Small fabrication shops weld flanges, hubs and pipe stubs by hand and turn the work as they go, so every seam shows its restarts. They need a benchtop welding positioner: a powered turntable that tilts, with an air tailstock for long work and an arm that holds the torch still while the seam passes under it. One welder sets it up a few times a day, then runs it for whole shifts among spatter and dust. Off-centre work must stay where it is left when hand or power is taken away. Weld current must not harm the machine. The emergency stop must end rotation and arc together.

It is a middle-priced machine: cost matters, but not before holding the load. We are a general machine builder with machining, sheet metal, welding and assembly. Foundries, moulders, platers, gear cutters and catalogue suppliers are within reach.

| Target or limit | Value |
|---|---|
| Yearly volume | 300 |
| Load, table level / upright | 100 kg / 50 kg, centre of mass up to 100 mm off axis and 100 mm off the face |
| Tilt | 0 to 90°, under load |
| Rotation | endless both ways, 0.5 to 5 rpm, at least 49 N m |
| Work with tailstock | 200 mm across, 220 mm long |
| Tailstock push | 600 N at 5 bar |
| Torch travel | 180 mm in height, 100 mm in reach |
| Torch barrels | 18 to 30 mm |
| Weld current through the work | 300 A |
| Clear passage through the table, for purge gas | 20 mm |
| Chucks to fit | three M8 on a 120 mm circle; three M8 on 83 mm |
| Level table above bench | 420 mm at most |
| Width, torch arm pushed in | 700 mm at most |
| Mass without chuck | 80 kg at most |
| Supply | 220 V, 50 Hz; shop air |

**Design reasoning**

**What the load does**

Rotation: 50 kg hung 100 mm off a horizontal spindle needs 490 N × 0.1 m = 49 N m.

Tilt: I put the table face 88 mm from the tilt axis, so the load's centre lies 188 mm out and 100 mm aside, 213 mm in all. That gives 490 N × 0.213 m = 104 N m at the worst angle, about 62°. The cradle's own weight adds an estimated 33 N m. I design for 150 N m.

Spindle: 100 kg on the level table, 100 mm off centre, bends it with 98 N m.

Torch arm: I allow a 100 N shove at the column's end.

**One head that tilts as a whole**

The tailstock must stay in line with the spindle at every tilt. A tailstock standing on the bench would line up at one angle only, so a beam on the cradle carries both tailstock and torch arm.

The faceplate is 345 mm across, which leaves 72 mm of clamping room round 200 mm work. The beam's inner face lies 197 mm from the spindle and clears the plate by 24 mm. The tilt axis is 279 mm above the bench, which puts the level table at 367 mm. The uprights end 47 mm above the axis and 52 mm in front of it, so the tilting faceplate passes them by about 23 mm.

| Choice | Loser, at the brief's limits | Winner |
|---|---|---|
| Table drive | Size 40 worm reducer straight on the spindle: 18 mm bore, no 20 mm passage; about 26 N m against 49 | Same reducer beside the spindle, plus a 4.5:1 spur pair |
| Tilt drive | Hand reducer straight on the trunnion: must carry 150 N m, and size 40 is rated 45 | Size 40 with a 4.4:1 pinion and sector |
| Beam | Two 25 mm steel rods: 4.8 kg, bending stiffness 8 kN m² | 40 × 80 slot profile: 2.1 kg, 14 kN m² |

**Turning without running on**

A 120 W, 24 V motor gives 0.64 N m at 1,800 rpm. Through 80:1 at 50 % and 4.5:1 at 95 % that is 109 N m at 5 rpm; I rate it at 105. The worm holds the table, so there is no brake. The spur gears are module 1.5, with 24 and 108 teeth.

Two 40 × 68 taper roller bearings stand back to back. Their load lines meet the axis about 37 mm apart, so 98 N m puts 2.7 kN on each, which is small for this size. The hollow spindle sees 98 N m / 5.3 cm³ = 18 MPa.

**Tilting by hand**

Tilt is set once per job, so a second motor earns little. A 50:1 worm reducer and the sector give 220:1, or 55 turns for 90°. At 150 N m the reducer carries 150 / 4.4 / 0.95 = 36 N m. The hand needs about 28 N at 70 mm, with the worm at 37 %.

Self-aligning plain bearings forgive a welded frame. The right one takes up to about 2.5 kN from off-centre load and tooth force, which is 24 MPa at the trunnion's neck. A pin stops the cradle level; at 90° the beam's end meets the front tie.

**Pushing with the tailstock**

A 40 mm cylinder at 5 bar pushes 628 N, 217 mm from the beam's middle: 136 N m. With the beam lying level, the weight of its fittings brings this to about 170 N m. The section modulus is near 10 cm³, so the stress is 17 MPa. The bracket's bridge lies under the deck, so the thrust presses it home. A seat plate takes the beam's moment.

The cylinder floats 1.5 mm each way in its bracket until it is set on a test bar, so the bracket needs no bored alignment.

**Keeping 300 A out of the bearings**

A sprung copper-graphite brush, 40 mm across, runs on the faceplate's bare underside: 300 A / 12.6 cm² = 24 A/cm². Its 35 mm² shunt goes to an insulated terminal bolt on the deck.

**Placing the torch**

A bent tube slides and turns in a sleeve on the beam. The 100 N shove acts 395 mm from the sleeve and bends the tube with 40 N m / 1.2 cm³ = 33 MPa. Column, slides and a 1.5 kg torch, about 37 N at 0.37 m, add 14 N m, so the sleeve must hold 54 N m. One bolt pressing on the tube at 5 kN would hold 2 × 0.12 × 5 kN × 12.5 mm = 15 N m, and a hot torch could drop on a hand. So the sleeve is a slit steel block, bored to fit the tube, with two M8 screws. Tightened with 19 N m, they pull 12 kN each and hold 2 × 0.12 × 24 kN × 12.5 mm = 72 N m. Their heads lie beside the beam, where a key reaches them at every tilt. The saddle carries the same 54 N m. At 4.76 mm thick it bends across its bolt holes with 54 N m / 0.24 cm³ = 225 MPa, close to the 235 MPa at which S235 yields, so it must be 6.35 mm plate, for 54 N m / 0.43 cm³ = 126 MPa. Its weld can be reached from the outer face only, and the torch's weight pulls at the root, so it must go right through the saddle's bevelled edge. Column and cross tube each have a rack, a 12-tooth pinion and a knob, 38 mm a turn. The column's teeth are cut into its 4 mm wall and leave 1.75 mm beneath. Slit blocks clamp both slides. Vee jaws take barrels of 16 to 35 mm.

**Materials and processes at 300 a year**

| Pieces | Material | Process, and what it asks |
|---|---|---|
| Feet, uprights, cradle, brackets | S235 | Saw, laser, fold, weld; bores and seats machined after welding where they set alignment |
| Uprights | S235 | Right one bored for bearing and reducer in one set-up, which fixes the 135 mm gear centres |
| Ties, posts, stop pin | 11SMnPb30 | Sawn bar, tapped ends |
| Trunnions, bearing flanges | 11SMnPb30 | Turned, seat and pilot together |
| Spindle, table and tilt gears | C45 | Turned, the sector laser-cut; gears hobbed, teeth induction-hardened |
| Faceplate | S235 | Laser disc, faced and bored on the mill |
| Beam | 6063-T6 | Extruded, sawn, anodised |
| Torch arm's sleeve | S235 | Sawn bar, welded right through its saddle's bevelled edge, then bored, tapped and slit; blackened like the tube, since paint would jam the fit |
| Slide blocks | A356 | Sand cast: 1.5° draft, 2.5 mm stock on the end faces of the slide bores; too few for a die |
| Column, cross tube | S235, chromed | Precision tube, machined |
| Brush holder, gland, bush, cross rack | C360 | Turned or cut from bar |
| Knobs, torch holder, jaws | 6061-T6 | Turned, milled |
| Control box | DC01 | Laser or punch, fold, paint |

Motor, reducers, bearings, seal, brush, handwheel, cylinder, valve, regulator and switchgear are bought.

**Leads, hoses and the stop**

The control box stands on three posts outside the left upright. A two-core motor cable hangs in a loop with slack for the full tilt and unplugs at the box. Regulator and valve ride on the tailstock bracket, so only one air hose has to follow the head. The valve is set by hand, so the work stays clamped in a stop.

The stop button has two contacts. One drops the run and weld relays together; the other opens the live core.

**Putting it together, and getting back in**

1. Build the spindle, gear and reducer into the welded cradle, then fit trunnions and sector.
2. Trap the cradle between the side frames with ties and bearing flanges.
3. Bolt on the beam by its dowelled bracket, then fit brush and faceplate.
4. Slide in the slot nuts; fit tailstock and torch arm.
5. Mount and wire the box.

Six screws free the faceplate for a new brush. The gear floor comes off with the drive and returns on its dowels.

**Check against the brief**

| Target | Verdict |
|---|---|
| 100 kg level / 50 kg upright | Met by the sums for spindle, bearings, trunnions and tilt drive, with the feet bolted down for the tilted load; whole frame to be proof-loaded |
| Tilt 0 to 90° | Met, with a stop at each end, if the torch arm is set clear of both feet |
| 49 N m | Met: about 105 |
| 0.5 to 5 rpm | 5 met; smooth running at 0.5 under load to be tested |
| Work 200 × 220 mm | Met on the bare faceplate: 265 mm to the drawn-back centre at the far setting. Missed in length with a chuck deeper than 45 mm. For those the beam must grow by the depth beyond 45 mm, which adds weight to tilt. Full-width work needs the torch arm pulled out |
| 600 N | 628 N before seal friction; to be tested. The usual 10 % loss leaves 565 N, a miss: the bore must be 50 mm, for 884 N, and push and fittings then load the beam with up to about 247 N m, or 25 MPa. Its nose and rod threads, from the maker's drawing, must first set the bracket's hole and the centre's stub |
| Torch 180 / 100 mm | Met with the table upright: 202 / 115. With it level the column lies level too: its 202 mm gives reach, and the saddle's 383 mm along the beam, less about 15 mm for the stop it needs, gives height. The arm must be held by hand while the saddle's bolts are loose |
| Barrels 18 to 30 mm | Met: 16 to 35 |
| 300 A | To be tested: the shunt runs at 8.6 A/mm², so duty is limited by its heat. For whole shifts a second such shunt must halve that to 4.3 A/mm²; holder and lug must make room. The bearings are spared only if the welder's return is clamped to the insulated terminal and nowhere else on the machine |
| 20 mm passage | Met: 25 |
| Chucks | Met: both circles tapped |
| Table height 420 mm | Met: 367 |
| Width 700 mm | Met: about 590 |
| Mass 80 kg | Met: 69 |
| Stop ends rotation and arc | To be tested; it ends the arc only if the welder is triggered through the machine's socket |
| Work stays put without hand or power | Both worm reducers are self-locking; to be tested under vibration |
| Whole shifts among spatter and dust | Not shown: the spur gears are cased, but the tilt gear and the box's louvres are open. They need a guard and a dust filter, and the box's heat must then be measured. The torch arm's racks are open too and must be brushed clean before they are moved |
| Supply | Met: 24 V power unit on 220 V, cylinder runs on 5 bar |
| 300 a year at a middle price | Processes chosen for that number; not costed, which must be done before release |

**What I accept, and what stays open**

- Standing free on the feet's own front levelling screws, 50 kg on the tilted table would tip the machine with 490 N × (213 − 128) mm = 42 N m. I estimate 60 N m against it. For such work it must be bolted down through the feet. Bolts get left out, so each front pad also runs forward as a flat tongue, 8 mm thick, and carries a flush levelling screw 85 mm ahead of the foot's own, right under the load. About these screws the load no longer tips, and 60 N m + 677 N × 0.085 m = 118 N m keep the machine down, but only if they are turned down to the bench. One of them takes up to about 720 N, which bends the tongue with 720 N × 72 mm / 0.42 cm³ = 123 MPa. With the table upright, the torch arm's tube still passes over it, about 13 mm above the bench.
- At 90° the arm's sleeve is only 9 mm above the bench. If the sleeve is set within 58 mm of the table's face, the arm's tube meets the levelling nut in the right foot when pushed in, or in the left one when pulled out. A stop in the beam's slot must keep the sleeve farther out.
- The beam meets the front tie 1 mm from its own edge, which may bruise. That end needs a steel plate, with the beam cut back by the plate's thickness.
- Tilt gear play of 0.24 mm at 110 mm radius lets the head rock 0.13° near balance.
- The centre steadies the work; the chuck or faceplate must carry its weight.
- Speed is open loop.

**What comes next**

The model below doesn't have the larger cylinder, the second shunt, the thicker arm saddle, the sleeve's stop, the beam's end plate, the tilt gear's guard, the box's filter or a longer beam yet. Release waits for all three steps.

1. Fit the thicker arm saddle, stop, end plate, guard and filter, then proof-load frame, feet and arm clamp.
2. Fit the new cylinder and shunts, then measure push and heat.
3. Ask the buyer how deep his chucks are, then set the beam's length and cost the machine.

design.py (build123d, millimetres) builds the pieces and their assembly, and ends with product, the parts list, where each made piece names the folder of its shop programs. Its other words: bodies: what moves as one, the first standing still; joins: how the copies of a body hold; joints: a tree, each at 0 in the pose drawn; stops: copies that meet at the end of a range; couples: gears, screws, belts and cables; cables: drawn only; order: each copy with the way it comes from, and how far; show: about six seconds of the product at work; carries: the load of its use; yearly: how many are made in a year; spec: the ratings, loads, sizes and flows of such a product; drives: what moves each axis; tools: tool points with their payload; unit: two parts of one bought reducer or screw; tolerances: datums, sizes and fits that matter, by piece. Part 1 of 4:

FILE: design.py
"""Benchtop welding positioner for 100 kg, with an air tailstock and a rack-and-pinion torch arm."""

from collections import namedtuple
from math import acos, asin, cos, pi, radians, sin, sqrt, tan

from build123d import *


X, Y, Z = Vector(1, 0, 0), Vector(0, 1, 0), Vector(0, 0, 1)
SIDES = (-1, 1)  # left, right

# Stock plate
SHIM, SKIN, LIGHT, PLATE, BASE, MEDIUM, FLOOR, HEAVY, THICK = 0.46, 1.21, 1.9, 4.76, 6.35, 7.94, 9.53, 12.7, 15.88
TAP_PITCH = {2.5: 0.45, 3: 0.5, 4: 0.7, 5: 0.8, 6: 1, 8: 1.25, 10: 1.5}
TAP_DRILL = {2.5: 2.05, 3: 2.5, 4: 3.3, 5: 4.2, 6: 5, 8: 6.8, 10: 8.5}
CLEAR = {2.5: 2.9, 3: 3.4, 4: 4.5, 5: 5.5, 6: 6.6, 8: 9, 10: 11}
WASHER_T, SPRING_WASHER_T = 1.6, 2
COUNTERBORE_D, COUNTERBORE_H = 14.5, 8.3  # for an M8 cap screw
DOWEL_D, DOWEL_TIGHT, DOWEL_FREE, DOWEL_SLOT = 6, 5.98, 6.03, (6.05, 8)  # of two dowels, one slips into a hole and one into a slot
SHAFT_GRIP, SEAT_GRIP = 0.01, 0.015  # interference under and round a bearing, on the diameter: k5 and N7
CONE_GRIP, CUP_GRIP = 0.02, 0.035  # the same for a taper roller bearing: m6 and P7

# Main axes. The head's origin lies on the tilt axis; its z is the spindle, its -y points to the beam.
PIVOT_Z, TILT, FACE_Z = 279, 48, 88

# Side frames
FOOT_X, FOOT_Y, FOOT_L, FOOT_W, FOOT_WALL, FOOT_R, FOOT_MITRE = 149, 66.5, 415, 40, 3, 4, 43
PAD_L, LEVELLER_IN, LEVELLER_L, TONGUE_REACH, TONGUE_SCREW_L = 58, 13, 45, 85, 8
FOOT_TOP = MEDIUM + FOOT_W
UPRIGHT_X, UPRIGHT_FLANGE, UPRIGHT_BEND_R, UPRIGHT_TOP = 139, 20, 5, 326
UPRIGHT_OUT = UPRIGHT_X + PLATE
FRONT_FOOT_Y, FRONT_LEAN, FRONT_L, REAR_FOOT_Y, REAR_LEAN = 49, 22, 248, 216, 21  # where the two folds begin
TIE_D, TIES = 20, [(79, 81), (185, 81)]  # the beam's end comes to rest on the front tie at 90 degrees
HOUSING_D, HOUSING_T, HOUSING_HUB_D, HOUSING_L, HOUSING_PILOT, HOUSING_PCD, HOUSING_MOUTH_D = 82, 11, 56, 22, 4, 68, 37
TILT_BEARING, TILT_RING_W, TILT_BALL_D = (25, 42, 20), 16, 35.5  # ISO 12240-1, GE 25: self-aligning
TILT_BEARING_X = UPRIGHT_OUT - HOUSING_PILOT
STOP_D, STOP_L, STOP_Y = 25, 20, 93
SPACER_D, SPACERS = 13, [(-4, 225), (115, 225), (100, 128)]

# Tilt gear: a worm reducer outside the right upright, whose pinion drives a sector on the cradle
TILT_MODULE, SECTOR_TEETH, TILT_PINION_TEETH, TILT_PLAY, TILT_REDUCER_RATIO = 2.5, 88, 20, 0.12, 50
TILT_CENTRES, TILT_PINION_ANGLE = TILT_MODULE * (SECTOR_TEETH + TILT_PINION_TEETH) / 2, -42  # from +y toward +z
TILT_PINION_AT = (TILT_CENTRES * cos(radians(TILT_PINION_ANGLE)), PIVOT_Z + TILT_CENTRES * sin(radians(TILT_PINION_ANGLE)))
SECTOR_GAPS, SECTOR_HUB, SECTOR_SCREWS = (6.5, 33.5), (50, 44), [(sy * 40, sz * 18) for sy in SIDES for sz in SIDES]  # it ends in these two gaps, counted down from +y
CRANK_FROM, HANDWHEEL_HUB_L, HANDWHEEL_SCREW = 60, 22, 10

# Cradle
CHEEK_X, CHEEK_T, CHEEK_FRONT, CHEEK_REAR, CHEEK_LOW, CHEEK_LOBE_R, DECK_Z = 117, 14, -50, 122, -32, 39, 33
DECK_TOP, DECK_HALF, FLOOR_Z = DECK_Z + HEAVY, CHEEK_X - CHEEK_T, CHEEK_LOW - FLOOR
NOSE_HALF, NOSE_Y, DECK_TAIL, TAIL_CORNERS = 45, -136, 154, (-30, 80)
FLOOR_WING, FLOOR_SCREWS, FLOOR_DOWEL, STOP_TAB_X, STOP_TAB_HALF = 50, (62, 112), 87, -134, 14
GEAR_CASE_R, PINION_CASE_R, CASE_SEAM, CASE_GAP = 86, 44, 0.6, 0.5
TRUNNION_PILOT_D, TRUNNION_PILOT_L, TRUNNION_FLANGE_D, TRUNNION_FLANGE_T, TRUNNION_PCD, TRUNNION_NECK_D = 30, 10, 64, 10, 47, 29
STOP_Z = PIVOT_Z + FLOOR_Z - STOP_D / 2

# Spindle and its drive
PASSAGE_D, SPINDLE_D, SPINDLE_END, SPINDLE_FLANGE_D, SPINDLE_FLANGE_Z, SPIGOT_D, SEAL_D = 25, 40, -29.5, 140, 61, 50, 52
CONE_BEARING, CUP_W, LOWER_BEARING_Z, UPPER_BEARING_Z, SEAL_Z, SEAL_W = (40, 68, 19), 14.5, 5, 31, 50.5, 8  # ISO 355, 32008 X
QUILL_D, QUILL_FLANGE_D, QUILL_FLANGE_T, QUILL_PCD, QUILL_TOP = 82, 112, 10, 98, 59
GEAR_MODULE, GEAR_TEETH, PINION_TEETH, GEAR_Z, GEAR_W, GEAR_PLAY = 1.5, 108, 24, -17, 18, 0.15
PINION_Y = GEAR_MODULE * (GEAR_TEETH + PINION_TEETH) / 2
REDUCER_RATIO, REDUCER_CENTRES, REDUCER_FACE, REDUCER_HUB, REDUCER_INPUT, REDUCER_PILOT_D, REDUCER_PCD, REDUCER_BORE = 80, 40, 36.5, 39, 70, 60, 75, 18  # NMRV 040
REDUCER_Z = FLOOR_Z - REDUCER_FACE
TAB_WASHER_T, TAB_W, TAB_SLOT_W, TAB_SLOT_DEPTH = 1.25, 6, 6.35, 3  # DIN 5406, MB 8

# Weld current return
BRUSH_AT, BRUSH_D, BRUSH_L, BRUSH_CUP_D, BRUSH_CUP_L, BRUSH_BORE_L, INSULATOR_T, INSULATOR_D, INSULATOR_RIM_D = (83, 82), 40, 14, 46, 24, 22, 2, 14, 28
SHUNT_D, SHUNT_Z, SHUNT_SLOT_W, SHUNT_SLOT_H = 8, 66, 9.525, 12
TERMINAL_AT, TERMINAL_L, TERMINAL_WASHER_T, SHUNT_LUG_T, SHUNT_LUG_L, CRIMP_FROM = (66, 139), 60, 2, 3, 36, 22

# Motor
MOTOR_FRAME, MOTOR_FLANGE_T, MOTOR_D, MOTOR_L, MOTOR_COVER_L, MOTOR_PCD, MOTOR_RPM = 96, 8, 90, 149, 33, 112, 1800
MOTOR_SPIGOT_D, MOTOR_SPIGOT_H = 83, 3  # the 90 mm gearmotor frame's

# Faceplate
TABLE_D, TABLE_T, TABLE_RINGS, RING_DEPTH, TABLE_TURN = 345, 13, (120, 224, 326), 0.5, 93
TABLE_PCD, SMALL_CHUCK_PCD, FIXTURE_PCD = 120, 83, 284  # 120 takes the 300 mm chuck's three M8 screws
TABLE_Z = FACE_Z - TABLE_T

BEAM_W, BEAM_H, BEAM_Y, BEAM_FROM, BEAM_TO, CAP_T = 80, 40, -217, -69, 558, 4
SLOT_W, SLOT_LIP, SLOT_ROOM, SLOT_DEPTH, SLOT_PITCH, CORE_D, SLOT_NUT_L = 8.2, 4, 18, 13, 40, 6.8, 20
BEAM_IN, BEAM_OUT = BEAM_Y + BEAM_H / 2, BEAM_Y - BEAM_H / 2
STRAP_FROM, STRAP_BOLT, FORK_HALF = -85, 22, BEAM_W / 2 + SHIM
SEAT_BOLT = 10
BRIDGE_FROM, BRIDGE_T, BRIDGE_BOLTS, BRIDGE_DOWELS = -93, 14, [(s * 22, y) for s in SIDES for y in (-103, -125)], [(s * 32, -114) for s in SIDES]

# Tailstock
SHOE_FROM, SHOE_TO, SHOE_BOLTS = 368, 497, (380, 485)
WEB_Z, WEB_END, HORN_END, HORN_TIP, HORN_ROOT = 397, 36, 40, 14, 73
HORN_FROM, WEB_TOP = BEAM_IN + BASE, WEB_Z + PLATE
CYLINDER_D, CYLINDER_BORE, CYLINDER_L, CYLINDER_CAP, CYLINDER_NOSE, STROKE, ROD_END = 46, 40, 145, 27, 16, 50, 348  # MAL 40 x 50
CYLINDER_PORTS = (14, CYLINDER_L - 14)
WEB_HOLE_D = 33  # the cylinder floats in it until its centre is set on a test bar in the spindle and its nut is drawn up
CENTRE_Z, CENTRE_D, CENTRE_RIM, CENTRE_TIP_D, CENTRE_BEARING, STUB_D, STUB_TOP = 324, 46, 13, 4, (12, 32, 10), 17, 362
VALVE_Y, VALVE_T, VALVE_L, VALVE_H, VALVE_PORT, VALVE_SCREWS = -75, 16, 42, 34, 9, [(9, 9), (-9, 9), (0, 26)]
REGULATOR_AT, REGULATOR_PORT_Z, REGULATOR_SCREWS, HANGER_LEG = (68, -82, 455), -28, [(-70, 414), (-70, 427)], 19
SMALL_PORT, LARGE_PORT = (9.7, 0.907), (13.2, 1.337)  # G1/8 on valve and gauge, G1/4 on cylinder and regulator: diameter, pitch
PORT_L, FITTING_L, HOSE_D = 6, 13, 8

# Torch arm
SLEEVE_D, SLEEVE_LOW, SLEEVE_FROM, SLEEVE_TO, ARM_Z, SLEEVE_GAP = 32, -32, -58, 58, 355, 0.8
SADDLE_TO, SADDLE_BOLT, CLAMP_SCREW_X, CLAMP_SCREW_Z = 406, 389, 50, -21
ARM_D, ARM_WALL, ARM_R, ARM_END, ARM_TOP = 25, 4, 42, 165, -172
ARM_Y = BEAM_OUT - SLEEVE_GAP - SLEEVE_D / 2  # with the table upright, the sleeve is 9 above the bench
SADDLE_FROM = ARM_Z + SLEEVE_D / 2  # the saddle's edge is welded to the sleeve
COLLAR_D, COLLAR_L, POST_L, POST_PILOT_L = 32, 15, 58, 14
COLUMN_X, COLUMN_D, COLUMN_WALL, COLUMN_L, COLUMN_SCREWS = -100, 28, 4, 298, (15, 45)
COLUMN_Y = ARM_TOP + COLLAR_L
RACK_MODULE, RACK_PINION_TEETH, RACK_SHIFT, RACK_PLAY, RACK_PINION_W = 1, 12, 0.3, 0.08, 17
RACK_PITCH, RACK_REACH = pi * RACK_MODULE, RACK_MODULE * (RACK_PINION_TEETH / 2 + RACK_SHIFT)
KNOB_SHAFT_D, KNOB_SHAFT_L, KNOB_SCREW, PINION_ROOM_D, PINION_BOSS_D = 8, 38, 30, 15, 22
SLIDE_Y, SLIDE_D, SLIDE_LOW, SLIDE_HIGH, SLIDE_EAR, EAR_HALF, EAR_SCREW_Z, EAR_SCREWS, SLIT = 93, 38, -31, 25, 37, 9, -28, (-24, -6), 2
COLUMN_PINION_Z = COLUMN_D / 2 - RACK_MODULE + RACK_REACH
SWIVEL_X, SWIVEL_D, SWIVEL_T, SWIVEL_TURN, CROSS_OUT, CROSS_DROP = 43, 32, 12, 5, 49, 9
CROSS_D, CROSS_WALL, CROSS_FROM, CROSS_FLAT, HOLDER_X = 20, 2.5, -105, 9.3, 93
CROSS_BLOCK_D, CROSS_BLOCK_HALF, CROSS_BOSS_HALF, CROSS_EAR_X, CROSS_EAR_D, CROSS_EAR_HALF = 30, 30, 18, 22, 13, 11
RACK_W, RACK_H, RACK_FROM, RACK_TO, RACK_SCREW_IN = 7, 6, -88, 52, 4.5
CROSS_PINION_Z = CROSS_FLAT + RACK_H - RACK_MODULE + RACK_REACH
HOLDER_D, HOLDER_LOW, HOLDER_HIGH, HOLDER_SOCKET, HOLDER_SCREWS, STEM_D, STEM_L = 36, -22, 22, 10, ((-14, 40), (15, 0)), 12, 14
CROSS_TO = HOLDER_X - HOLDER_D / 2 + HOLDER_SOCKET
JAW_L, JAW_W, JAW_T, JAW_H, JAW_SCREW, JAW_FLOOR, JAW_SEAT, JAW_SEAT_D = 58, 20, 3.5, 13, 23, 5.5, 2.5, 10
HOLDER_PIN_D, HOLDER_PIN_X = 4, 12.5
LARGE_KNOB, SMALL_KNOB = (52, 12, 23.3, 63), (40, 9, 19.5, 48)  # diameter, rim, from and to along the pinion

# Control box. Its own x points to the front, y up and z to the left.
BOX_X, BOX_Y, BOX_Z, BOX_W, BOX_D, BOX_H, VISOR = -200, 26.5, 222, 125, 240, 237, 8
BOX_IN, BOX_LIP, SIDE_LIPS, BOX_FOLD = BOX_W - SKIN, 16, (26, 36), 115.5
SIDE_SCREWS, TOP_SCREWS = [(104, 94), (-108, 94), (89, -110), (-99, -110)], [(85, 8.5), (-98, 8.5)]
LOUVRE, LOUVRE_PITCH, LOUVRE_TOP, LOUVRE_ROWS, LOUVRE_COLUMNS = (46, 13, 5), 20, 50, 6, (39, -54)
PANEL_MID, PANEL_PITCH, ROW_1, ROW_2, DIAL_ROW, TIMER_ROW = 63, 35, 88, 38, -8, -72
LAMP_AT, WORK_AT, STOP_BUTTON_AT = (ROW_1, PANEL_MID + PANEL_PITCH), (ROW_2, PANEL_MID), (ROW_1, PANEL_MID - PANEL_PITCH)
TOGGLES = [(ROW_1, PANEL_MID), (ROW_2, PANEL_MID + PANEL_PITCH), (ROW_2, PANEL_MID - PANEL_PITCH)]  # weld or test, direction, auto or foot
DIAL_AT, TIMER_AT, TIMER_CUTOUT = (DIAL_ROW, PANEL_MID), (TIMER_ROW, PANEL_MID), 45  # IEC 61554, 48 x 48
DIAL_D, DIAL_T, DIAL_TICKS, DIAL_SWEEP, TICK_FROM, TICK_TO = 38, 0.76, 11, 270, 14, 18
INLET_AT, INLET_CUTOUT, INLET_SCREW, MOTOR_SOCKET_AT, SOCKETS = (62, 88), (48, 28), 20, (5, 62), [(-45, 70), (-80, 70)]  # rear wall
SUPPLY_AT, SUPPLY_SIZE, SUPPLY_SCREW, EARTH_AT = (-14, 60), (159, 97, 30), 39, (104, 88)
COVER_EARTH_AT = (-70, 100)
BOARD_AT, BOARD_SIZE, BOARD_HOLE, BOARD_T, STANDOFF_L = (-30, -46), (124, 80), (57, 35), 1.6, 10
POWER_PITCH, SIGNAL_PITCH = 5.08, 2.5  # Phoenix MSTB plugs; JST XH and EH plugs
BOARD_PLUGS = {"supply": (-44, 31), "motor": (-4, 31), "trigger": (40, 31), "pedal": (-44, -32), "speed": (-29, -32), "mode": (-12, -32),
               "work": (3, -32), "timer": (19, -32), "weld": (35, -32), "lamp": (46, -32)}


# Drawing aids

Hole = namedtuple("Hole", "at along d depth tap tap_depth pitch ream sink", defaults=(0, 0, 0, 0, 0))


def tapped(at, along, size, length, through=False):
    """A tapped hole; a blind one is drilled three pitches deeper than its thread."""
    pitch = TAP_PITCH[size]
    return Hole(at, along, TAP_DRILL[size], length + (2.5 if through else 3) * pitch, size, length + through * 2 * pitch, pitch)


def reamed(at, along, size, depth):
    return Hole(at, along, round(size - (0.2 if size < 13 else 0.5), 1), depth, ream=size)


def ring(diameter, count, first=0):
    return [(diameter / 2 * cos(a), diameter / 2 * sin(a)) for a in (radians(first + 360 * k / count) for k in range(count))]


def corners(points):
    """Each corner of a closed outline as (way in, middle of its arc or None, way out). A third number rounds it, a negative one chamfers it."""
    found = []
    for before, here, after in zip(points[-1:] + points[:-1], points, points[1:] + points[:1]):
        p, size = Vector(here[:2]), here[2] if len(here) > 2 else 0
        a, b = (Vector(before[:2]) - p).normalized(), (Vector(after[:2]) - p).normalized()
        half = acos(max(-1, min(1, a.dot(b)))) / 2
        back = size / tan(half) if size > 0 else -size
        found.append((p + a * back, p + (a + b).normalized() * (size / sin(half) - size) if size > 0 else None, p + b * back))
    return found


def outline(points, plane=Plane.XY):
    """A face inside these corners."""
    edges, turns = [], corners(points)
    for (start, middle, end), (onward, _, _) in zip(turns, turns[1:] + turns[:1]):
        if (end - start).length > 1e-6:
            edges.append(Edge.make_three_point_arc(start, middle, end) if middle else Edge.make_line(start, end))
        if (onward - end).length > 1e-6:
            edges.append(Edge.make_line(end, onward))
    face = Face(Wire(edges))
    return plane * (face if face.normal_at().Z > 0 else -face)


def oblong(x0, y0, x1, y1, r=0):
    return [(x0, y0, r), (x1, y0, r), (x1, y1, r), (x0, y1, r)]


def hexagon(across):
    return ring(2 * across / sqrt(3), 6)


def folded(path, thickness, radius):
    """The section of sheet whose outside follows path, turning left at each fold."""
    ways = [(Vector(b) - Vector(a)).normalized() for a, b in zip(path, path[1:])]
    lefts = [Vector(-w.Y, w.X) * thickness for w in ways]
    inner = [Vector(p) + shift for p, shift in zip(path, [lefts[0], *(a + b for a, b in zip(lefts, lefts[1:])), lefts[-1]])]
    fold = [0, *[1] * (len(path) - 2), 0]
    return [(*p, f * (radius + thickness)) for p, f in zip(path, fold)] + [(p.X, p.Y, f * radius) for p, f in zip(inner, fold)][::-1]


def turn(profile, mode=Mode.ADD):
    """Revolves a half section of (radius, z) about z."""
    revolve(outline(profile, Plane.XZ), Axis.Z, mode=mode)


def prism(points, start, end, plane=Plane.XY, mode=Mode.ADD):
    extrude(outline(points, plane.offset(start)), end - start, dir=plane.z_dir, mode=mode)


def rod(diameter, start, end, plane=Plane.XY, at=(0, 0), mode=Mode.ADD):
    add(Solid.make_cylinder(diameter / 2, end - start, Plane(plane.from_local_coords((*at, start)), plane.x_dir, plane.z_dir)), mode=mode)


def bore(diameter, start, end, plane=Plane.XY, at=(0, 0)):
    rod(diameter, start, end, plane, at, Mode.SUBTRACT)


def flange(start, end, thickness, radius, leg):
    """Folds a flange up from a sheet's edge; it lies to the right of the way from start to end."""
    edge, reach = Vector(end) - Vector(start), radius + thickness
    prism(folded([(0, 0), (reach, 0), (reach, leg)], thickness, radius), 0, edge.length, Plane(Vector(end), x_dir=edge.cross(Z), z_dir=-edge))


def drill(holes):
    """Cuts drilled, reamed, countersunk and tapped holes; threads lie at their major diameter."""
    for h in holes:
        wide, r = (h.tap or h.ream or h.d) / 2, h.d / 2
        full = h.tap_depth or h.depth - 0.5 * bool(h.ream)
        mouth = [(h.sink / 2, 0), (wide, h.sink / 2 - wide)] if h.sink else [(wide, 0)]
        step = [(wide, full), (r, full)] if wide > r else []
        section = [(0, 0), *mouth, *step, (r, h.depth), (0, h.depth + 0.6 * r)]
        add(Plane(h.at, z_dir=h.along) * Solid.revolve(outline(section, Plane.XZ), 360, Axis.Z), mode=Mode.SUBTRACT)


def teeth(module, count, play, shift=0):
    """An involute gear's outline, 20 degrees, with a tooth on +x."""
    angle, pitch = radians(20), module * count / 2
    base, tip, root = pitch * cos(angle), pitch + module * (1 + shift), pitch - module * (1.25 - shift)
    involute = lambda a: tan(a) - a
    half = lambda r: (pi / 2 + 2 * shift * tan(angle)) / count - play / 2 / pitch + involute(angle) - involute(acos(min(base / r, 1)))
    low, edges = max(base, root), []
    polar = lambda r, a: Vector(r * cos(a), r * sin(a))
    for middle in (2 * pi * k / count for k in range(count)):
        for side in SIDES:
            edges.append(Edge.make_three_point_arc(*(polar(r, middle + side * half(r)) for r in (low, (low + tip) / 2, tip))))
            if low > root:
                edges.append(Edge.make_line(polar(root, middle + side * half(low)), polar(low, middle + side * half(low))))
        edges.append(Edge.make_three_point_arc(*(polar(tip, middle + k * half(tip)) for k in (-1, 0, 1))))
        edges.append(Edge.make_three_point_arc(*(polar(root, middle + a) for a in (half(low), pi / count, 2 * pi / count - half(low)))))
    face = Face(Wire.combine(edges)[0])
    return face if face.normal_at().Z > 0 else -face


def rack_gap(at, pitch_line):
    """The corners of one gap between rack teeth, as (along, up)."""
    half = lambda up: RACK_PITCH / 4 + RACK_PLAY / 2 + up * tan(radians(20))
    return [(at + side * half(up), pitch_line + up) for side, up in ((-1, 1.2 * RACK_MODULE), (-1, -1.25 * RACK_MODULE), (1, -1.25 * RACK_MODULE), (1, 1.2 * RACK_MODULE))]


def keyseat(key, z, shaft_d):
    """Mills a closed seat for a DIN 6885 A key into +x of a shaft."""
    width, _, length, depth = key
    prism(oblong(-width / 2, z - length / 2, width / 2, z + length / 2, width / 2), shaft_d / 2 - depth, shaft_d, Plane.YZ, Mode.SUBTRACT)


def dowel_slot(at, thickness):
    """Lies along x, toward the other dowel."""
    width, length = DOWEL_SLOT
    prism(oblong(at[0] - length / 2, at[1] - width / 2, at[0] + length / 2, at[1] + width / 2, width / 2), 0, thickness, mode=Mode.SUBTRACT)


def keyway_reach(key, shaft_d):
    return shaft_d / 2 - key[3] + key[1] + 0.3


def keyway(key, shaft_d, start, end):
    prism(oblong(0, -key[0] / 2, keyway_reach(key, shaft_d), key[0] / 2), start, end, mode=Mode.SUBTRACT)


GEAR_KEY, PINION_KEY = (10, 8, 20, 5), (6, 6, 50, 3.5)  # width, height, length, depth in the shaft
ALONG_Y = Plane((0, 0, 0), (0, 0, 1), (0, 1, 0))  # its x is z and its y is x
SIDE_VIEW = Plane((0, 0, 0), (1, 0, 0), (0, -1, 0))  # its x is x and its y is z


def plate(points, thickness, cut=(), holes=()):
    with BuildPart() as piece:
        prism(points, 0, thickness)
        for x, y, d in cut:
            bore(d, 0, thickness, at=(x, y))
        drill(holes)
    return piece.part


def revolved(profile):
    with BuildPart() as piece:
        turn(profile)
    return piece.part


# Side frames

# Pad and tube are tapped M8 as one. To fix the machine down, bolts from under the bench take the levelling screws' place.
FOOT_HOLES = [tapped((0, s * (FOOT_L / 2 - LEVELLER_IN), -FOOT_W / 2), Z, 8, FOOT_WALL, True) for s in SIDES]


def make_foot():
    half, run = FOOT_W / 2, FOOT_W * tan(radians(FOOT_MITRE))
    with BuildPart() as foot:
        prism(oblong(-half, -half, half, half, FOOT_R), -FOOT_L / 2, FOOT_L / 2, ALONG_Y)
        inner = half - FOOT_WALL
        prism(oblong(-inner, -inner, inner, inner, FOOT_R - FOOT_WALL), -FOOT_L, FOOT_L, ALONG_Y, Mode.SUBTRACT)
        prism([(-FOOT_L / 2, -half), (FOOT_L / 2, -half), (FOOT_L / 2 - run, half), (run - FOOT_L / 2, half)], -FOOT_W, FOOT_W, Plane.YZ, Mode.INTERSECT)
        drill(FOOT_HOLES)
    return foot.part


FOOT_PAD = oblong(-FOOT_W / 2, -LEVELLER_IN, FOOT_W / 2, PAD_L - LEVELLER_IN, 1.5)
FOOT_PAD_HOLES = [tapped((0, 0, MEDIUM), -Z, 8, MEDIUM, True)]


def make_foot_pad():
    with BuildPart() as pad:
        prism(FOOT_PAD, 0, MEDIUM)
        drill(FOOT_PAD_HOLES)
    return pad.part


FOOT_TONGUE = oblong(-FOOT_W / 2, -LEVELLER_IN - TONGUE_REACH, FOOT_W / 2, PAD_L - LEVELLER_IN, 1.5)
FOOT_TONGUE_HOLES = [*FOOT_PAD_HOLES, tapped((0, -TONGUE_REACH, MEDIUM), -Z, 8, MEDIUM, True)]


def make_foot_tongue():
    """The front pad, run forward until its second levelling screw stands under the tilted load"""
    return plate(FOOT_TONGUE, MEDIUM, holes=FOOT_TONGUE_HOLES)


REGISTER_D = REDUCER_PILOT_D + 0.05
UPRIGHT_BORES = [(0, 0, HOUSING_HUB_D + 0.05), (TILT_PINION_AT[0], TILT_PINION_AT[1] - PIVOT_Z, REGISTER_D)]
TILT_REDUCER_SCREWS = [(TILT_PINION_AT[0] + y, TILT_PINION_AT[1] + z) for y, z in ring(REDUCER_PCD, 4, 45 + REAR_LEAN)]


def upright_layout(side):
    """Web corners, the two fold lines (the flange lies to their right), cut holes and tapped holes, about the pivot."""
    front = lambda s: (FRONT_FOOT_Y - s * sin(radians(FRONT_LEAN)), FOOT_TOP + s * cos(radians(FRONT_LEAN)))
    rear_top = (REAR_FOOT_Y - (UPRIGHT_TOP - FOOT_TOP) * tan(radians(REAR_LEAN)), UPRIGHT_TOP)
    web = [front(0), (REAR_FOOT_Y, FOOT_TOP), rear_top, (-16, UPRIGHT_TOP, 12), (-44, PIVOT_Z + 20, 12), front(FRONT_L)]
    folds = [((REAR_FOOT_Y, FOOT_TOP), rear_top), (front(FRONT_L - 2), front(4.4))]
    cut = [(*tie, CLEAR[8]) for tie in TIES]
    if side < 0:
        cut += [(0, PIVOT_Z, HOUSING_HUB_D + 0.3), (STOP_Y, STOP_Z, CLEAR[8]), *((*spacer, CLEAR[6]) for spacer in SPACERS)]
    else:
        cut += [(*spot, CLEAR[6]) for spot in TILT_REDUCER_SCREWS]
    own = lambda p: (side * p[0], p[1] - PIVOT_Z, *p[2:])
    screws = [tapped((x, y, PLATE), -Z, 5, PLATE, True) for x, y in ring(HOUSING_PCD, 4, 45)]
    return [own(p) for p in web], [[own(p) for p in fold[::side]] for fold in folds], [own(p) for p in cut], screws


def upright(side):
    web, folds, cut, screws = upright_layout(side)
    with BuildPart() as plate:
        prism(web, 0, PLATE)
        for start, end in folds:
            flange(start, end, PLATE, UPRIGHT_BEND_R, UPRIGHT_FLANGE)
        for x, y, d in cut + UPRIGHT_BORES * (side > 0):
            bore(d, 0, PLATE, at=(x, y))
        drill(screws)
    return plate.part


def make_left_upright():
    return upright(-1)


def make_right_upright():
    return upright(1)


def both_ends(length, size, depth):
    return [tapped((0, 0, 0), Z, size, depth), tapped((0, 0, length), -Z, size, depth)]


TIE_HOLES = both_ends(2 * UPRIGHT_X, 8, 18)


def make_cross_tie():
    with BuildPart() as tie:
        rod(TIE_D, 0, 2 * UPRIGHT_X)
        drill(TIE_HOLES)
    return tie.part


SPACER_L = -BOX_X - UPRIGHT_OUT
SPACER_HOLES = both_ends(SPACER_L, 6, 14)


def make_spacer_post():
    with BuildPart() as spacer:
        rod(SPACER_D, 0, SPACER_L)
        drill(SPACER_HOLES)
    return spacer.part


STOP_PIN_HOLES = [tapped((0, 0, 0), Z, 8, 18)]


def make_stop_pin():
    """With the table level, the gear floor's tab rests on it"""
    with BuildPart() as pin:
        rod(STOP_D, 0, STOP_L)
        drill(STOP_PIN_HOLES)
    return pin.part


HOUSING_SEAT, HOUSING_BORE_R = (TILT_BEARING[2] + TILT_RING_W) / 2 - HOUSING_PILOT, (TILT_BEARING[1] - SEAT_GRIP) / 2
BEARING_FLANGE = [(HOUSING_BORE_R, -HOUSING_PILOT, -0.6), (HOUSING_HUB_D / 2, -HOUSING_PILOT, -0.6), (HOUSING_HUB_D / 2, 0), (HOUSING_D / 2, 0, -0.5),
                  (HOUSING_D / 2, HOUSING_T, -1), (HOUSING_HUB_D / 2, HOUSING_T), (HOUSING_HUB_D / 2, HOUSING_L, -1.5), (HOUSING_MOUTH_D / 2, HOUSING_L, -0.5),
                  (HOUSING_MOUTH_D / 2, HOUSING_SEAT), (HOUSING_BORE_R, HOUSING_SEAT)]
BEARING_FLANGE_HOLES = [Hole((x, y, 0), Z, CLEAR[5], HOUSING_T + 1) for x, y in ring(HOUSING_PCD, 4, 45)]


def make_bearing_flange():
    with BuildPart() as housing:
        turn(BEARING_FLANGE)
        drill(BEARING_FLANGE_HOLES)
    return housing.part


# Tilt gear

SECTOR_TIP_R, SECTOR_BORE_D = TILT_MODULE * (SECTOR_TEETH / 2 + 1), TRUNNION_FLANGE_D + 0.04
SECTOR_HOLES = [Hole((*p, THICK), -Z, CLEAR[8], THICK + 1) for p in SECTOR_SCREWS]


def sector_outline():
    """From the hub to the two end gaps, and out past the teeth."""
    rear, front = (Vector(SECTOR_TIP_R, 0).rotate(Axis.Z, -360 * gap / SECTOR_TEETH) for gap in SECTOR_GAPS)
    beyond = [(p.X, p.Y) for p in (0.88 * front, 2 * front, 2 * (front + rear), 2 * rear, 0.88 * rear)]
    return outline([(*SECTOR_HUB, 14), (-SECTOR_HUB[0], SECTOR_HUB[1], 14), *beyond])


def make_tilt_sector():
    """Centred on the right trunnion's flange and screwed to the cheek."""
    with BuildPart() as sector:
        extrude(sector_outline() & teeth(TILT_MODULE, SECTOR_TEETH, TILT_PLAY), THICK, dir=Z)
        bore(SECTOR_BORE_D, 0, THICK)
        drill(SECTOR_HOLES)
        for spot in SECTOR_SCREWS:
            bore(COUNTERBORE_D, THICK - COUNTERBORE_H, THICK, at=spot)
    return sector.part


# Both pinions are one with a shaft for the reducer's hollow output, and are measured from the reducer's middle.
Pinion = namedtuple("Pinion", "module count play start end")
PINION_END, PINION_KEY_Z, PINION_OVERLAP = 0.5 - REDUCER_HUB, 8, 1.5
PINION_HOLE = tapped((0, 0, PINION_END), Z, 6, 15)
TILT_REDUCER_X = UPRIGHT_OUT + REDUCER_FACE
TILT_PINION = Pinion(TILT_MODULE, TILT_PINION_TEETH, TILT_PLAY, TILT_REDUCER_X - CHEEK_X - THICK - PINION_OVERLAP, TILT_REDUCER_X - CHEEK_X + PINION_OVERLAP)


def pinion_profile(size):
    shaft, tip = REDUCER_BORE / 2 - 0.015, size.module * (size.count / 2 + 1)
    return [(0, PINION_END), (shaft, PINION_END, -1), (shaft, REDUCER_HUB), (13, REDUCER_HUB, -0.5), (13, size.start, 1), (tip, size.start), (tip, size.end), (0, size.end)]


def pinion_shaft(size):
    with BuildPart() as pinion:
        turn(pinion_profile(size))
        extrude(Pos(0, 0, size.start) * (outline(oblong(-30, -30, 30, 30)) - teeth(size.module, size.count, size.play)), size.end - size.start, dir=Z, mode=Mode.SUBTRACT)
        keyseat(PINION_KEY, PINION_KEY_Z, REDUCER_BORE)
        drill([PINION_HOLE])
    return pinion.part


def make_tilt_pinion():
    return pinion_shaft(TILT_PINION)


# Cradle

DECK = [(-NOSE_HALF, NOSE_Y, 6), (NOSE_HALF, NOSE_Y, 6), (DECK_HALF, CHEEK_FRONT), (DECK_HALF, CHEEK_REAR), (TAIL_CORNERS[1], DECK_TAIL, 10),
        (TAIL_CORNERS[0], DECK_TAIL, 10), (-DECK_HALF, CHEEK_REAR), (-DECK_HALF, CHEEK_FRONT)]
DECK_HOLES = [*(Hole((*p, HEAVY), -Z, CLEAR[8], HEAVY + 1) for p in BRIDGE_BOLTS), *(Hole((*p, HEAVY), -Z, CLEAR[6], HEAVY + 1) for p in ring(QUILL_PCD, 6)),
              *(Hole((*p, HEAVY), -Z, INSULATOR_D, HEAVY + 1) for p in (BRUSH_AT, TERMINAL_AT))]
DECK_DOWEL = reamed((*BRIDGE_DOWELS[1], HEAVY), -Z, DOWEL_FREE, HEAVY + 2)


def make_deck():
    with BuildPart() as deck:
        prism(DECK, 0, HEAVY)
        bore(QUILL_D, 0, HEAVY)
        drill([*DECK_HOLES, DECK_DOWEL])
        dowel_slot(BRIDGE_DOWELS[0], HEAVY)
    return deck.part


def cheek_layout(side):
    """Corners, the tapped holes in the outer face and the holes in the lower edge. A cheek's z points outward, and its x along side * y."""
    in_face = lambda size, spots: [tapped((*p, CHEEK_T), -Z, size, CHEEK_T, True) for p in spots]
    in_edge = lambda y: (side * y, CHEEK_LOW, CHEEK_T / 2)
    face = [in_face(6, ring(TRUNNION_PCD, 4, 45)), *[in_face(8, SECTOR_SCREWS)] * (side > 0)]
    edge = [*(tapped(in_edge(y), Y, 6, 14) for y in FLOOR_SCREWS), reamed(in_edge(FLOOR_DOWEL), Y, DOWEL_TIGHT, 12)]
    return oblong(side * CHEEK_FRONT, CHEEK_LOW, side * CHEEK_REAR, DECK_TOP, 1.5), face, edge


def cheek(side):
    """Faced and bored for its trunnion once the cradle is welded"""
    shape, face, edge = cheek_layout(side)
    with BuildPart() as piece:
        prism(shape, 0, CHEEK_T)
        rod(2 * CHEEK_LOBE_R, 0, CHEEK_T)
        bore(TRUNNION_PILOT_D, 0, CHEEK_T)
        drill(sum(face, edge))
    return piece.part


def make_left_cheek():
    return cheek(-1)


def make_right_cheek():
    return cheek(1)


# From the cheek's outer face
TRUNNION_SEAT, TRUNNION_R = TILT_BEARING_X - CHEEK_X, (TILT_BEARING[0] + SHAFT_GRIP) / 2
TRUNNION_END = TRUNNION_SEAT + TILT_BEARING[2] - 0.5
TRUNNION = [(0, -TRUNNION_PILOT_L), (TRUNNION_PILOT_D / 2 - 0.025, -TRUNNION_PILOT_L, -1), (TRUNNION_PILOT_D / 2 - 0.025, 0), (TRUNNION_FLANGE_D / 2 - 0.01, 0, -0.5),
            (TRUNNION_FLANGE_D / 2 - 0.01, TRUNNION_FLANGE_T, -1), (TRUNNION_NECK_D / 2, TRUNNION_FLANGE_T, 1.5), (TRUNNION_NECK_D / 2, TRUNNION_SEAT), (TRUNNION_R, TRUNNION_SEAT),
            (TRUNNION_R, TRUNNION_END, -1), (0, TRUNNION_END)]
TRUNNION_END_HOLE = tapped((0, 0, TRUNNION_END), -Z, 8, 15)
TRUNNION_HOLES = [Hole((*p, TRUNNION_FLANGE_T), -Z, CLEAR[6], TRUNNION_FLANGE_T + 1) for p in ring(TRUNNION_PCD, 4, 45)]


def make_trunnion():
    with BuildPart() as trunnion:
        turn(TRUNNION)
        drill([TRUNNION_END_HOLE, *TRUNNION_HOLES])
    return trunnion.part


CASE_H, CASE_SLOPE = DECK_Z - CHEEK_LOW - CASE_GAP, asin((GEAR_CASE_R - PINION_CASE_R) / PINION_Y)


def belt_line(grow):
    """The outline round both gears, grow outside the gear case's inner face."""
    with BuildSketch() as hull:
        big, small = GEAR_CASE_R + grow, PINION_CASE_R + grow
        Circle(big)
        with Locations((0, PINION_Y)):
            Circle(small)
        flank = [(big * cos(CASE_SLOPE), big * sin(CASE_SLOPE)), (small * cos(CASE_SLOPE), PINION_Y + small * sin(CASE_SLOPE))]
        add(outline(flank + [(-x, y) for x, y in flank[::-1]]))
    return hull.sketch


def make_gear_case():
    """A rolled wall round the spur gears, with its seam in the right flank"""
    flank = Plane((0, PINION_Y / 2, 0), (cos(CASE_SLOPE), sin(CASE_SLOPE), 0), Z)
    with BuildPart() as case:
        extrude(belt_line(PLATE), CASE_H, dir=Z)
        extrude(belt_line(0), CASE_H, dir=Z, mode=Mode.SUBTRACT)
        prism(oblong(0, -CASE_SEAM / 2, GEAR_CASE_R, CASE_SEAM / 2), 0, CASE_H, flank, Mode.SUBTRACT)
    return case.part


FLOOR_EDGE, FLOOR_HALF = CHEEK_X - CHEEK_T / 2, CHEEK_X - 0.5
FLOOR_HOLES = [*(Hole((s * FLOOR_EDGE, y, FLOOR), -Z, CLEAR[6], FLOOR + 1) for s in SIDES for y in FLOOR_SCREWS),
               *(Hole((x, PINION_Y + y, FLOOR), -Z, CLEAR[6], FLOOR + 1) for x, y in ring(REDUCER_PCD, 4, 45))]
FLOOR_DOWELS = [(s * FLOOR_EDGE, FLOOR_DOWEL) for s in SIDES]
FLOOR_DOWEL_HOLE, FLOOR_PASSAGE_D = reamed((*FLOOR_DOWELS[1], FLOOR), -Z, DOWEL_FREE, FLOOR + 2), 30


def floor_outline():
    with BuildSketch() as floor:
        add(belt_line(PLATE))
        add(outline(oblong(-FLOOR_HALF, FLOOR_WING, FLOOR_HALF, CHEEK_REAR, 3)))
        add(outline(oblong(STOP_TAB_X, STOP_Y - STOP_TAB_HALF, 0, STOP_Y + STOP_TAB_HALF, 3)))
    return floor.sketch


def make_gear_floor():
    """Shuts the gear case and carries the reducer"""
    with BuildPart() as floor:
        extrude(floor_outline(), FLOOR, dir=Z)
        bore(FLOOR_PASSAGE_D, 0, FLOOR)
        bore(REGISTER_D, 0, FLOOR, at=(0, PINION_Y))
        drill([*FLOOR_HOLES, FLOOR_DOWEL_HOLE])
        dowel_slot(FLOOR_DOWELS[0], FLOOR)
    return floor.part


# Spindle

CUP_R, LOWER_TOP = (CONE_BEARING[1] - CUP_GRIP) / 2, LOWER_BEARING_Z + CONE_BEARING[2]
SPINDLE_HOUSING = [(CUP_R, LOWER_BEARING_Z, -1), (QUILL_D / 2 - 0.03, LOWER_BEARING_Z, -1), (QUILL_D / 2 - 0.03, DECK_TOP), (QUILL_FLANGE_D / 2, DECK_TOP, -0.5),
                   (QUILL_FLANGE_D / 2, DECK_TOP + QUILL_FLANGE_T, -0.5), (QUILL_D / 2, DECK_TOP + QUILL_FLANGE_T), (QUILL_D / 2, QUILL_TOP, -0.5), (CUP_R, QUILL_TOP, -0.5),
                   (CUP_R, UPPER_BEARING_Z), (30, UPPER_BEARING_Z), (30, LOWER_TOP), (CUP_R, LOWER_TOP)]
SPINDLE_HOUSING_HOLES = [tapped((*p, DECK_TOP + QUILL_FLANGE_T), -Z, 6, QUILL_FLANGE_T, True) for p in ring(QUILL_PCD, 6)]


def make_spindle_housing():
    with BuildPart() as housing:
        turn(SPINDLE_HOUSING)
        drill(SPINDLE_HOUSING_HOLES)
    return housing.part


SHOULDER_Z, NUT_PITCH, SPIGOT_H = UPPER_BEARING_Z + CONE_BEARING[2], 1.5, 3
RELIEF_Z, RELIEF_W, RELIEF_D, JOURNAL_D = GEAR_Z - 1, 3, 37.6, SPINDLE_D + CONE_GRIP
SPINDLE = [(PASSAGE_D / 2, SPINDLE_END, -0.5), (SPINDLE_D / 2, SPINDLE_END, -1.2), (SPINDLE_D / 2, LOWER_BEARING_Z - 0.5),
           (JOURNAL_D / 2, LOWER_BEARING_Z), (JOURNAL_D / 2, SHOULDER_Z), (SEAL_D / 2, SHOULDER_Z, -0.8), (SEAL_D / 2, SPINDLE_FLANGE_Z, 1),
           (SPINDLE_FLANGE_D / 2, SPINDLE_FLANGE_Z, -0.5), (SPINDLE_FLANGE_D / 2, TABLE_Z, -0.5), (SPIGOT_D / 2 - 0.04, TABLE_Z), (SPIGOT_D / 2 - 0.04, TABLE_Z + SPIGOT_H, -0.5),
           (PASSAGE_D / 2, TABLE_Z + SPIGOT_H, -0.5)]
SPINDLE_HOLES = [tapped((*p, TABLE_Z), -Z, 8, TABLE_Z - SPINDLE_FLANGE_Z, True) for p in ring(TABLE_PCD, 6)]
GEAR_KEY_Z, TAB_SLOT_L = (GEAR_Z + LOWER_BEARING_Z) / 2, GEAR_Z + 1 - SPINDLE_END


def make_spindle():
    with BuildPart() as spindle:
        turn(SPINDLE)
        turn(oblong(RELIEF_D / 2, RELIEF_Z, SPINDLE_D, RELIEF_Z + RELIEF_W), Mode.SUBTRACT)
        keyseat(GEAR_KEY, GEAR_KEY_Z, SPINDLE_D)
        keyseat((TAB_SLOT_W, 0, 2 * TAB_SLOT_L + TAB_SLOT_W, TAB_SLOT_DEPTH), SPINDLE_END, SPINDLE_D)
        drill(SPINDLE_HOLES)
    return spindle.part


GEAR_TIP_R, GEAR_BORE_D, GEAR_HUB_L = GEAR_MODULE * (GEAR_TEETH / 2 + 1), SPINDLE_D + 0.03, LOWER_BEARING_Z - GEAR_Z
TABLE_GEAR = [(GEAR_BORE_D / 2, 0, -0.6), (GEAR_TIP_R, 0), (GEAR_TIP_R, GEAR_W), (26, GEAR_W), (26, GEAR_HUB_L, -0.5), (GEAR_BORE_D / 2, GEAR_HUB_L, -0.6)]


def make_table_gear():
    with BuildPart() as gear:
        turn(TABLE_GEAR)
        extrude(outline(oblong(-100, -100, 100, 100)) - teeth(GEAR_MODULE, GEAR_TEETH, GEAR_PLAY), GEAR_W, dir=Z, mode=Mode.SUBTRACT)
        keyway(GEAR_KEY, SPINDLE_D, 0, GEAR_HUB_L)
    return gear.part


TABLE_PINION = Pinion(GEAR_MODULE, PINION_TEETH, GEAR_PLAY, GEAR_Z - PINION_OVERLAP - REDUCER_Z, GEAR_Z + GEAR_W + PINION_OVERLAP - REDUCER_Z)


def make_table_pinion():
    return pinion_shaft(TABLE_PINION)


RIM_CHAMFER, RECESS_CHAMFER, PASSAGE_CHAMFER, RECESS_H = 0.8, 0.6, 0.5, SPIGOT_H + 0.3
FACEPLATE = [(SPIGOT_D / 2, 0, -RECESS_CHAMFER), (TABLE_D / 2, 0, -RIM_CHAMFER), (TABLE_D / 2, TABLE_T, -RIM_CHAMFER), (PASSAGE_D / 2, TABLE_T, -PASSAGE_CHAMFER),
             (PASSAGE_D / 2, RECESS_H), (SPIGOT_D / 2, RECESS_H)]
FIXTURE_HOLES = [tapped((*p, TABLE_T), -Z, 10, TABLE_T, True) for p in ring(FIXTURE_PCD, 3, 60)]
CHUCK_HOLES = [tapped((*p, TABLE_T), -Z, 8, TABLE_T, True) for pcd in (TABLE_PCD, SMALL_CHUCK_PCD) for p in ring(pcd, 3, 30)]
TABLE_SCREW_HOLES = [Hole((*p, TABLE_T), -Z, CLEAR[8], TABLE_T + 1) for p in ring(TABLE_PCD, 6)]


def make_faceplate():
    with BuildPart() as table:
        turn(FACEPLATE)
        for d in TABLE_RINGS:
            turn([(d / 2 - RING_DEPTH, TABLE_T), (d / 2, TABLE_T - RING_DEPTH), (d / 2 + RING_DEPTH, TABLE_T)], Mode.SUBTRACT)
        drill(FIXTURE_HOLES + CHUCK_HOLES + TABLE_SCREW_HOLES)
        for spot in ring(TABLE_PCD, 6):
            bore(COUNTERBORE_D, TABLE_T - COUNTERBORE_H, TABLE_T, at=spot)
    return table.part


# Weld current return

BRUSH_STUD_L, BRUSH_THREAD_L, BRUSH_FLOOR = 38, 24, BRUSH_CUP_L - BRUSH_BORE_L
BRUSH_SPRING_Z = DECK_TOP + INSULATOR_T + BRUSH_FLOOR
BRUSH_SPRING_D, BRUSH_SPRING_WIRE, BRUSH_SPRING_FREE, BRUSH_SPRING_L = 26, 1.7, 20, TABLE_Z - BRUSH_L - BRUSH_SPRING_Z
SPRING_SEAT_D, SPRING_SEAT_H = BRUSH_SPRING_D + 1, 3
BRUSH_HOLDER = [(0, -BRUSH_STUD_L), (5, -BRUSH_STUD_L, -1), (5, 0), (BRUSH_CUP_D / 2, 0, -0.5), (BRUSH_CUP_D / 2, BRUSH_CUP_L, -0.5), (BRUSH_D / 2 + 0.1, BRUSH_CUP_L, -0.5),
                (BRUSH_D / 2 + 0.1, BRUSH_FLOOR + SPRING_SEAT_H), (SPRING_SEAT_D / 2, BRUSH_FLOOR + SPRING_SEAT_H), (SPRING_SEAT_D / 2, BRUSH_FLOOR), (0, BRUSH_FLOOR)]
BRUSH_INSULATOR = [(5.1, -6), (INSULATOR_D / 2 - 0.1, -6, -0.4), (INSULATOR_D / 2 - 0.1, 0), (INSULATOR_RIM_D / 2, 0), (INSULATOR_RIM_D / 2, INSULATOR_T), (5.1, INSULATOR_T)]


def make_brush_holder():
    """It only guides the brush: the current leaves by the shunt, through the slot in its wall."""
    with BuildPart() as holder:
        turn(BRUSH_HOLDER)
        prism(oblong(-BRUSH_CUP_D, -SHUNT_SLOT_W / 2, 0, SHUNT_SLOT_W / 2), BRUSH_CUP_L - SHUNT_SLOT_H, BRUSH_CUP_L, mode=Mode.SUBTRACT)
    return holder.part


def make_brush_insulator():
    return revolved(BRUSH_INSULATOR)


def make_brush_spring():
    return revolved(oblong(BRUSH_SPRING_D / 2 - BRUSH_SPRING_WIRE, 0, BRUSH_SPRING_D / 2, BRUSH_SPRING_L))


# Beam and its bracket

STRAP = oblong(BEAM_OUT - BEAM_Y, -DECK_Z, STRAP_FROM - BEAM_Y, DECK_Z - 1, 2)
STRAP_CUT = [(0, s * STRAP_BOLT, CLEAR[8]) for s in SIDES]
STRAP_SHIM = oblong(2 - BEAM_H / 2, 2 - DECK_Z, BEAM_H / 2 - 4, DECK_Z - 2, 2)
BRIDGE = oblong(-FORK_HALF, NOSE_Y, FORK_HALF, BRIDGE_FROM, 1)
BRIDGE_HOLES = [tapped((*p, BRIDGE_T), -Z, 8, BRIDGE_T, True) for p in BRIDGE_BOLTS]
BRIDGE_DOWEL_HOLES = [reamed((*p, BRIDGE_T), -Z, DOWEL_TIGHT, BRIDGE_T + 2) for p in BRIDGE_DOWELS]


def make_beam_strap():
    return plate(STRAP, PLATE, STRAP_CUT)


def make_strap_shim():
    """The fork is wider than the beam; shims of the gauge that fills it are picked at fitting"""
    return plate(STRAP_SHIM, SHIM, STRAP_CUT)


SEAT, SEAT_CUT = oblong(-FORK_HALF, -DECK_Z, FORK_HALF, DECK_Z - 1, 1), [(s * SLOT_PITCH / 2, SEAT_BOLT, CLEAR[8]) for s in SIDES]


def make_beam_seat():
    """Lies between the straps and takes the tailstock's moment from the beam"""
    return plate(SEAT, BASE, SEAT_CUT)


def make_strap_bridge():
    return plate(BRIDGE, BRIDGE_T, holes=BRIDGE_HOLES + BRIDGE_DOWEL_HOLES)


def beam_section():
    """The profile's outline and its hollows."""
    w, h, slot = BEAM_W / 2, BEAM_H / 2, SLOT_PITCH / 2
    half = [(SLOT_W / 2, 0, 0.6), (SLOT_W / 2, SLOT_LIP, 0.4), (SLOT_ROOM / 2, SLOT_LIP, 0.6), (SLOT_ROOM / 2, 6.8, 0.6), (4.3, SLOT_DEPTH, 0.6)]
    groove = [(-a, d, r) for a, d, r in half] + half[::-1]
    side = [*((middle + a, d - h, r) for middle in (-slot, slot) for a, d, r in groove), (w, -h, 3), *((w - d, a, r) for a, d, r in groove), (w, h, 3)]
    middle = [(8.5, -17.5, 1), (8.5, -11, 1), (13, -4, 1), (13, 4, 1), (8.5, 11, 1), (8.5, 17.5, 1)]
    turned_round = lambda points: points + [(-x, -y, r) for x, y, r in points]
    hollows = [turned_round(middle), *(oblong(sx * 31.5, sy * 11.5, sx * 37.5, sy * 17.5, 1) for sx in SIDES for sy in SIDES),
               *(oblong(x - CORE_D / 2, -CORE_D / 2, x + CORE_D / 2, CORE_D / 2, CORE_D / 2) for x in (-slot, slot))]
    return turned_round(side), hollows


def make_beam():
    edge, hollows = beam_section()
    with BuildPart() as beam:
        prism(edge, 0, BEAM_TO - BEAM_FROM)
        for hollow in hollows:
            prism(hollow, 0, BEAM_TO - BEAM_FROM, mode=Mode.SUBTRACT)
    return beam.part


# Tailstock

SHOE = oblong(-BEAM_W / 2, SHOE_FROM - WEB_Z, BEAM_W / 2, SHOE_TO - WEB_Z, 2)
SHOE_CUT = [(s * SLOT_PITCH / 2, z - WEB_Z, CLEAR[8]) for s in SIDES for z in SHOE_BOLTS]
WEB_HALF = BEAM_W / 2 - PLATE
WEB, WEB_CUT = oblong(-WEB_HALF, HORN_FROM, WEB_HALF, WEB_END), [(0, 0, WEB_HOLE_D)]

HORN = [(HORN_FROM, 0), (HORN_END, 0, 2), (HORN_END, HORN_TIP, 3), (HORN_FROM, HORN_ROOT)]
LEFT_HORN_HOLES = [tapped((VALVE_Y + y, z, PLATE), -Z, 3, PLATE, True) for y, z in VALVE_SCREWS]
RIGHT_HORN_HOLES = [tapped((y, z - WEB_Z, PLATE), -Z, 4, PLATE, True) for y, z in REGULATOR_SCREWS]


def make_tailstock_shoe():
    return plate(SHOE, BASE, SHOE_CUT)


def make_tailstock_web():
    return plate(WEB, PLATE, WEB_CUT)


def make_left_horn():
    return plate(HORN, PLATE, holes=LEFT_HORN_HOLES)


def make_right_horn():
    return plate(HORN, PLATE, holes=RIGHT_HORN_HOLES)


# The hanger's x runs to the right from the regulator's axis, its y toward the table, its z up the regulator.
HANGER_WALL, HANGER_EDGES = BEAM_W / 2 - REGULATOR_AT[0], (REGULATOR_AT[2] - 435, REGULATOR_AT[2] - 406)
HANGER_FOLD = HANGER_WALL + 2 * LIGHT
HANGER = [(HANGER_FOLD, HANGER_EDGES[1]), (HANGER_FOLD, HANGER_EDGES[0]), (-20, HANGER_EDGES[0] - 2), (-20, -20, 19), (20, -20, 19), (20, 16, 10), (-14, HANGER_EDGES[1])]
HANGER_CUT = [(0, 0, 30.4)]
HANGER_SCREWS = [(REGULATOR_AT[2] - z, y - REGULATOR_AT[1] + LIGHT) for y, z in REGULATOR_SCREWS]


def make_regulator_hanger():
    with BuildPart() as hanger:
        prism(HANGER, 0, LIGHT)
        prism(folded([(HANGER_WALL, HANGER_LEG), (HANGER_WALL, 0), (HANGER_FOLD, 0)], LIGHT, LIGHT), -HANGER_EDGES[1], -HANGER_EDGES[0], SIDE_VIEW)
        bore(HANGER_CUT[0][2], 0, LIGHT)
        for spot in HANGER_SCREWS:
            bore(CLEAR[4], HANGER_WALL, HANGER_WALL + LIGHT, Plane.YZ, spot)
    return hanger.part


CENTRE_CONE, CENTRE_SEAT = (CENTRE_D - CENTRE_TIP_D) / 2, CENTRE_BEARING[2] + 1
CENTRE_BORE_R, STUB_R = (CENTRE_BEARING[1] - SEAT_GRIP) / 2, (CENTRE_BEARING[0] + SHAFT_GRIP) / 2
LIVE_CENTRE = [(0, -CENTRE_RIM - CENTRE_CONE), (CENTRE_TIP_D / 2, -CENTRE_RIM - CENTRE_CONE), (CENTRE_D / 2, -CENTRE_RIM), (CENTRE_D / 2, 0, -1), (CENTRE_BORE_R, 0, -0.6),
               (CENTRE_BORE_R, -CENTRE_SEAT, 0.5), (13, -CENTRE_SEAT), (13, -CENTRE_SEAT - 1.5), (0, -CENTRE_SEAT - 1.5)]
STUB_L = STUB_TOP - CENTRE_Z + 1
CENTRE_STUB = [(0, -CENTRE_BEARING[2]), (STUB_R, -CENTRE_BEARING[2], -0.6), (STUB_R, 0), (STUB_D / 2, 0, -0.5), (STUB_D / 2, STUB_L, -0.5), (0, STUB_L)]
CENTRE_STUB_HOLE = Hole((0, 0, STUB_L), -Z, 10.8, 22, 12, 17, 1.25)  # the piston rod's M12 x 1.25


def make_live_centre():
    return revolved(LIVE_CENTRE)


def make_centre_stub():
    with BuildPart() as stub:
        turn(CENTRE_STUB)
        drill([CENTRE_STUB_HOLE])
    return stub.part


# Torch arm

SADDLE = oblong(-BEAM_W / 2 - 1, SADDLE_FROM - ARM_Z, BEAM_W / 2 + 1, SADDLE_TO - ARM_Z, 2)
SADDLE_CUT = [(s * SLOT_PITCH / 2, SADDLE_BOLT - ARM_Z, CLEAR[8]) for s in SIDES]
# The sleeve's x points to the beam, its y away from the table, its z to the right.
SLEEVE = oblong(-SLEEVE_D / 2, SLEEVE_LOW, SLEEVE_D / 2, SLEEVE_D / 2, 1)
CLAMP_SCREWS = [(SLEEVE_D / 2, CLAMP_SCREW_Z, s * CLAMP_SCREW_X) for s in SIDES]  # their heads lie beside the beam
SLEEVE_HOLES = [hole for x, y, z in CLAMP_SCREWS for hole in (Hole((x, y, z), -X, CLEAR[8], x), tapped((-x, y, z), X, 8, x - SLIT / 2, True))]


def make_arm_saddle():
    return plate(SADDLE, PLATE, SADDLE_CUT)


def make_arm_sleeve():
    with BuildPart() as sleeve:
        prism(SLEEVE, SLEEVE_FROM, SLEEVE_TO)
        bore(ARM_D + SLIDE_PLAY, SLEEVE_FROM, SLEEVE_TO)
        prism(oblong(-SLIT / 2, SLEEVE_LOW, SLIT / 2, 0), SLEEVE_FROM, SLEEVE_TO, mode=Mode.SUBTRACT)
        drill(SLEEVE_HOLES)
    return sleeve.part


ARM_RUN, ARM_RISE = ARM_END - COLUMN_X, ARM_TOP - ARM_Y
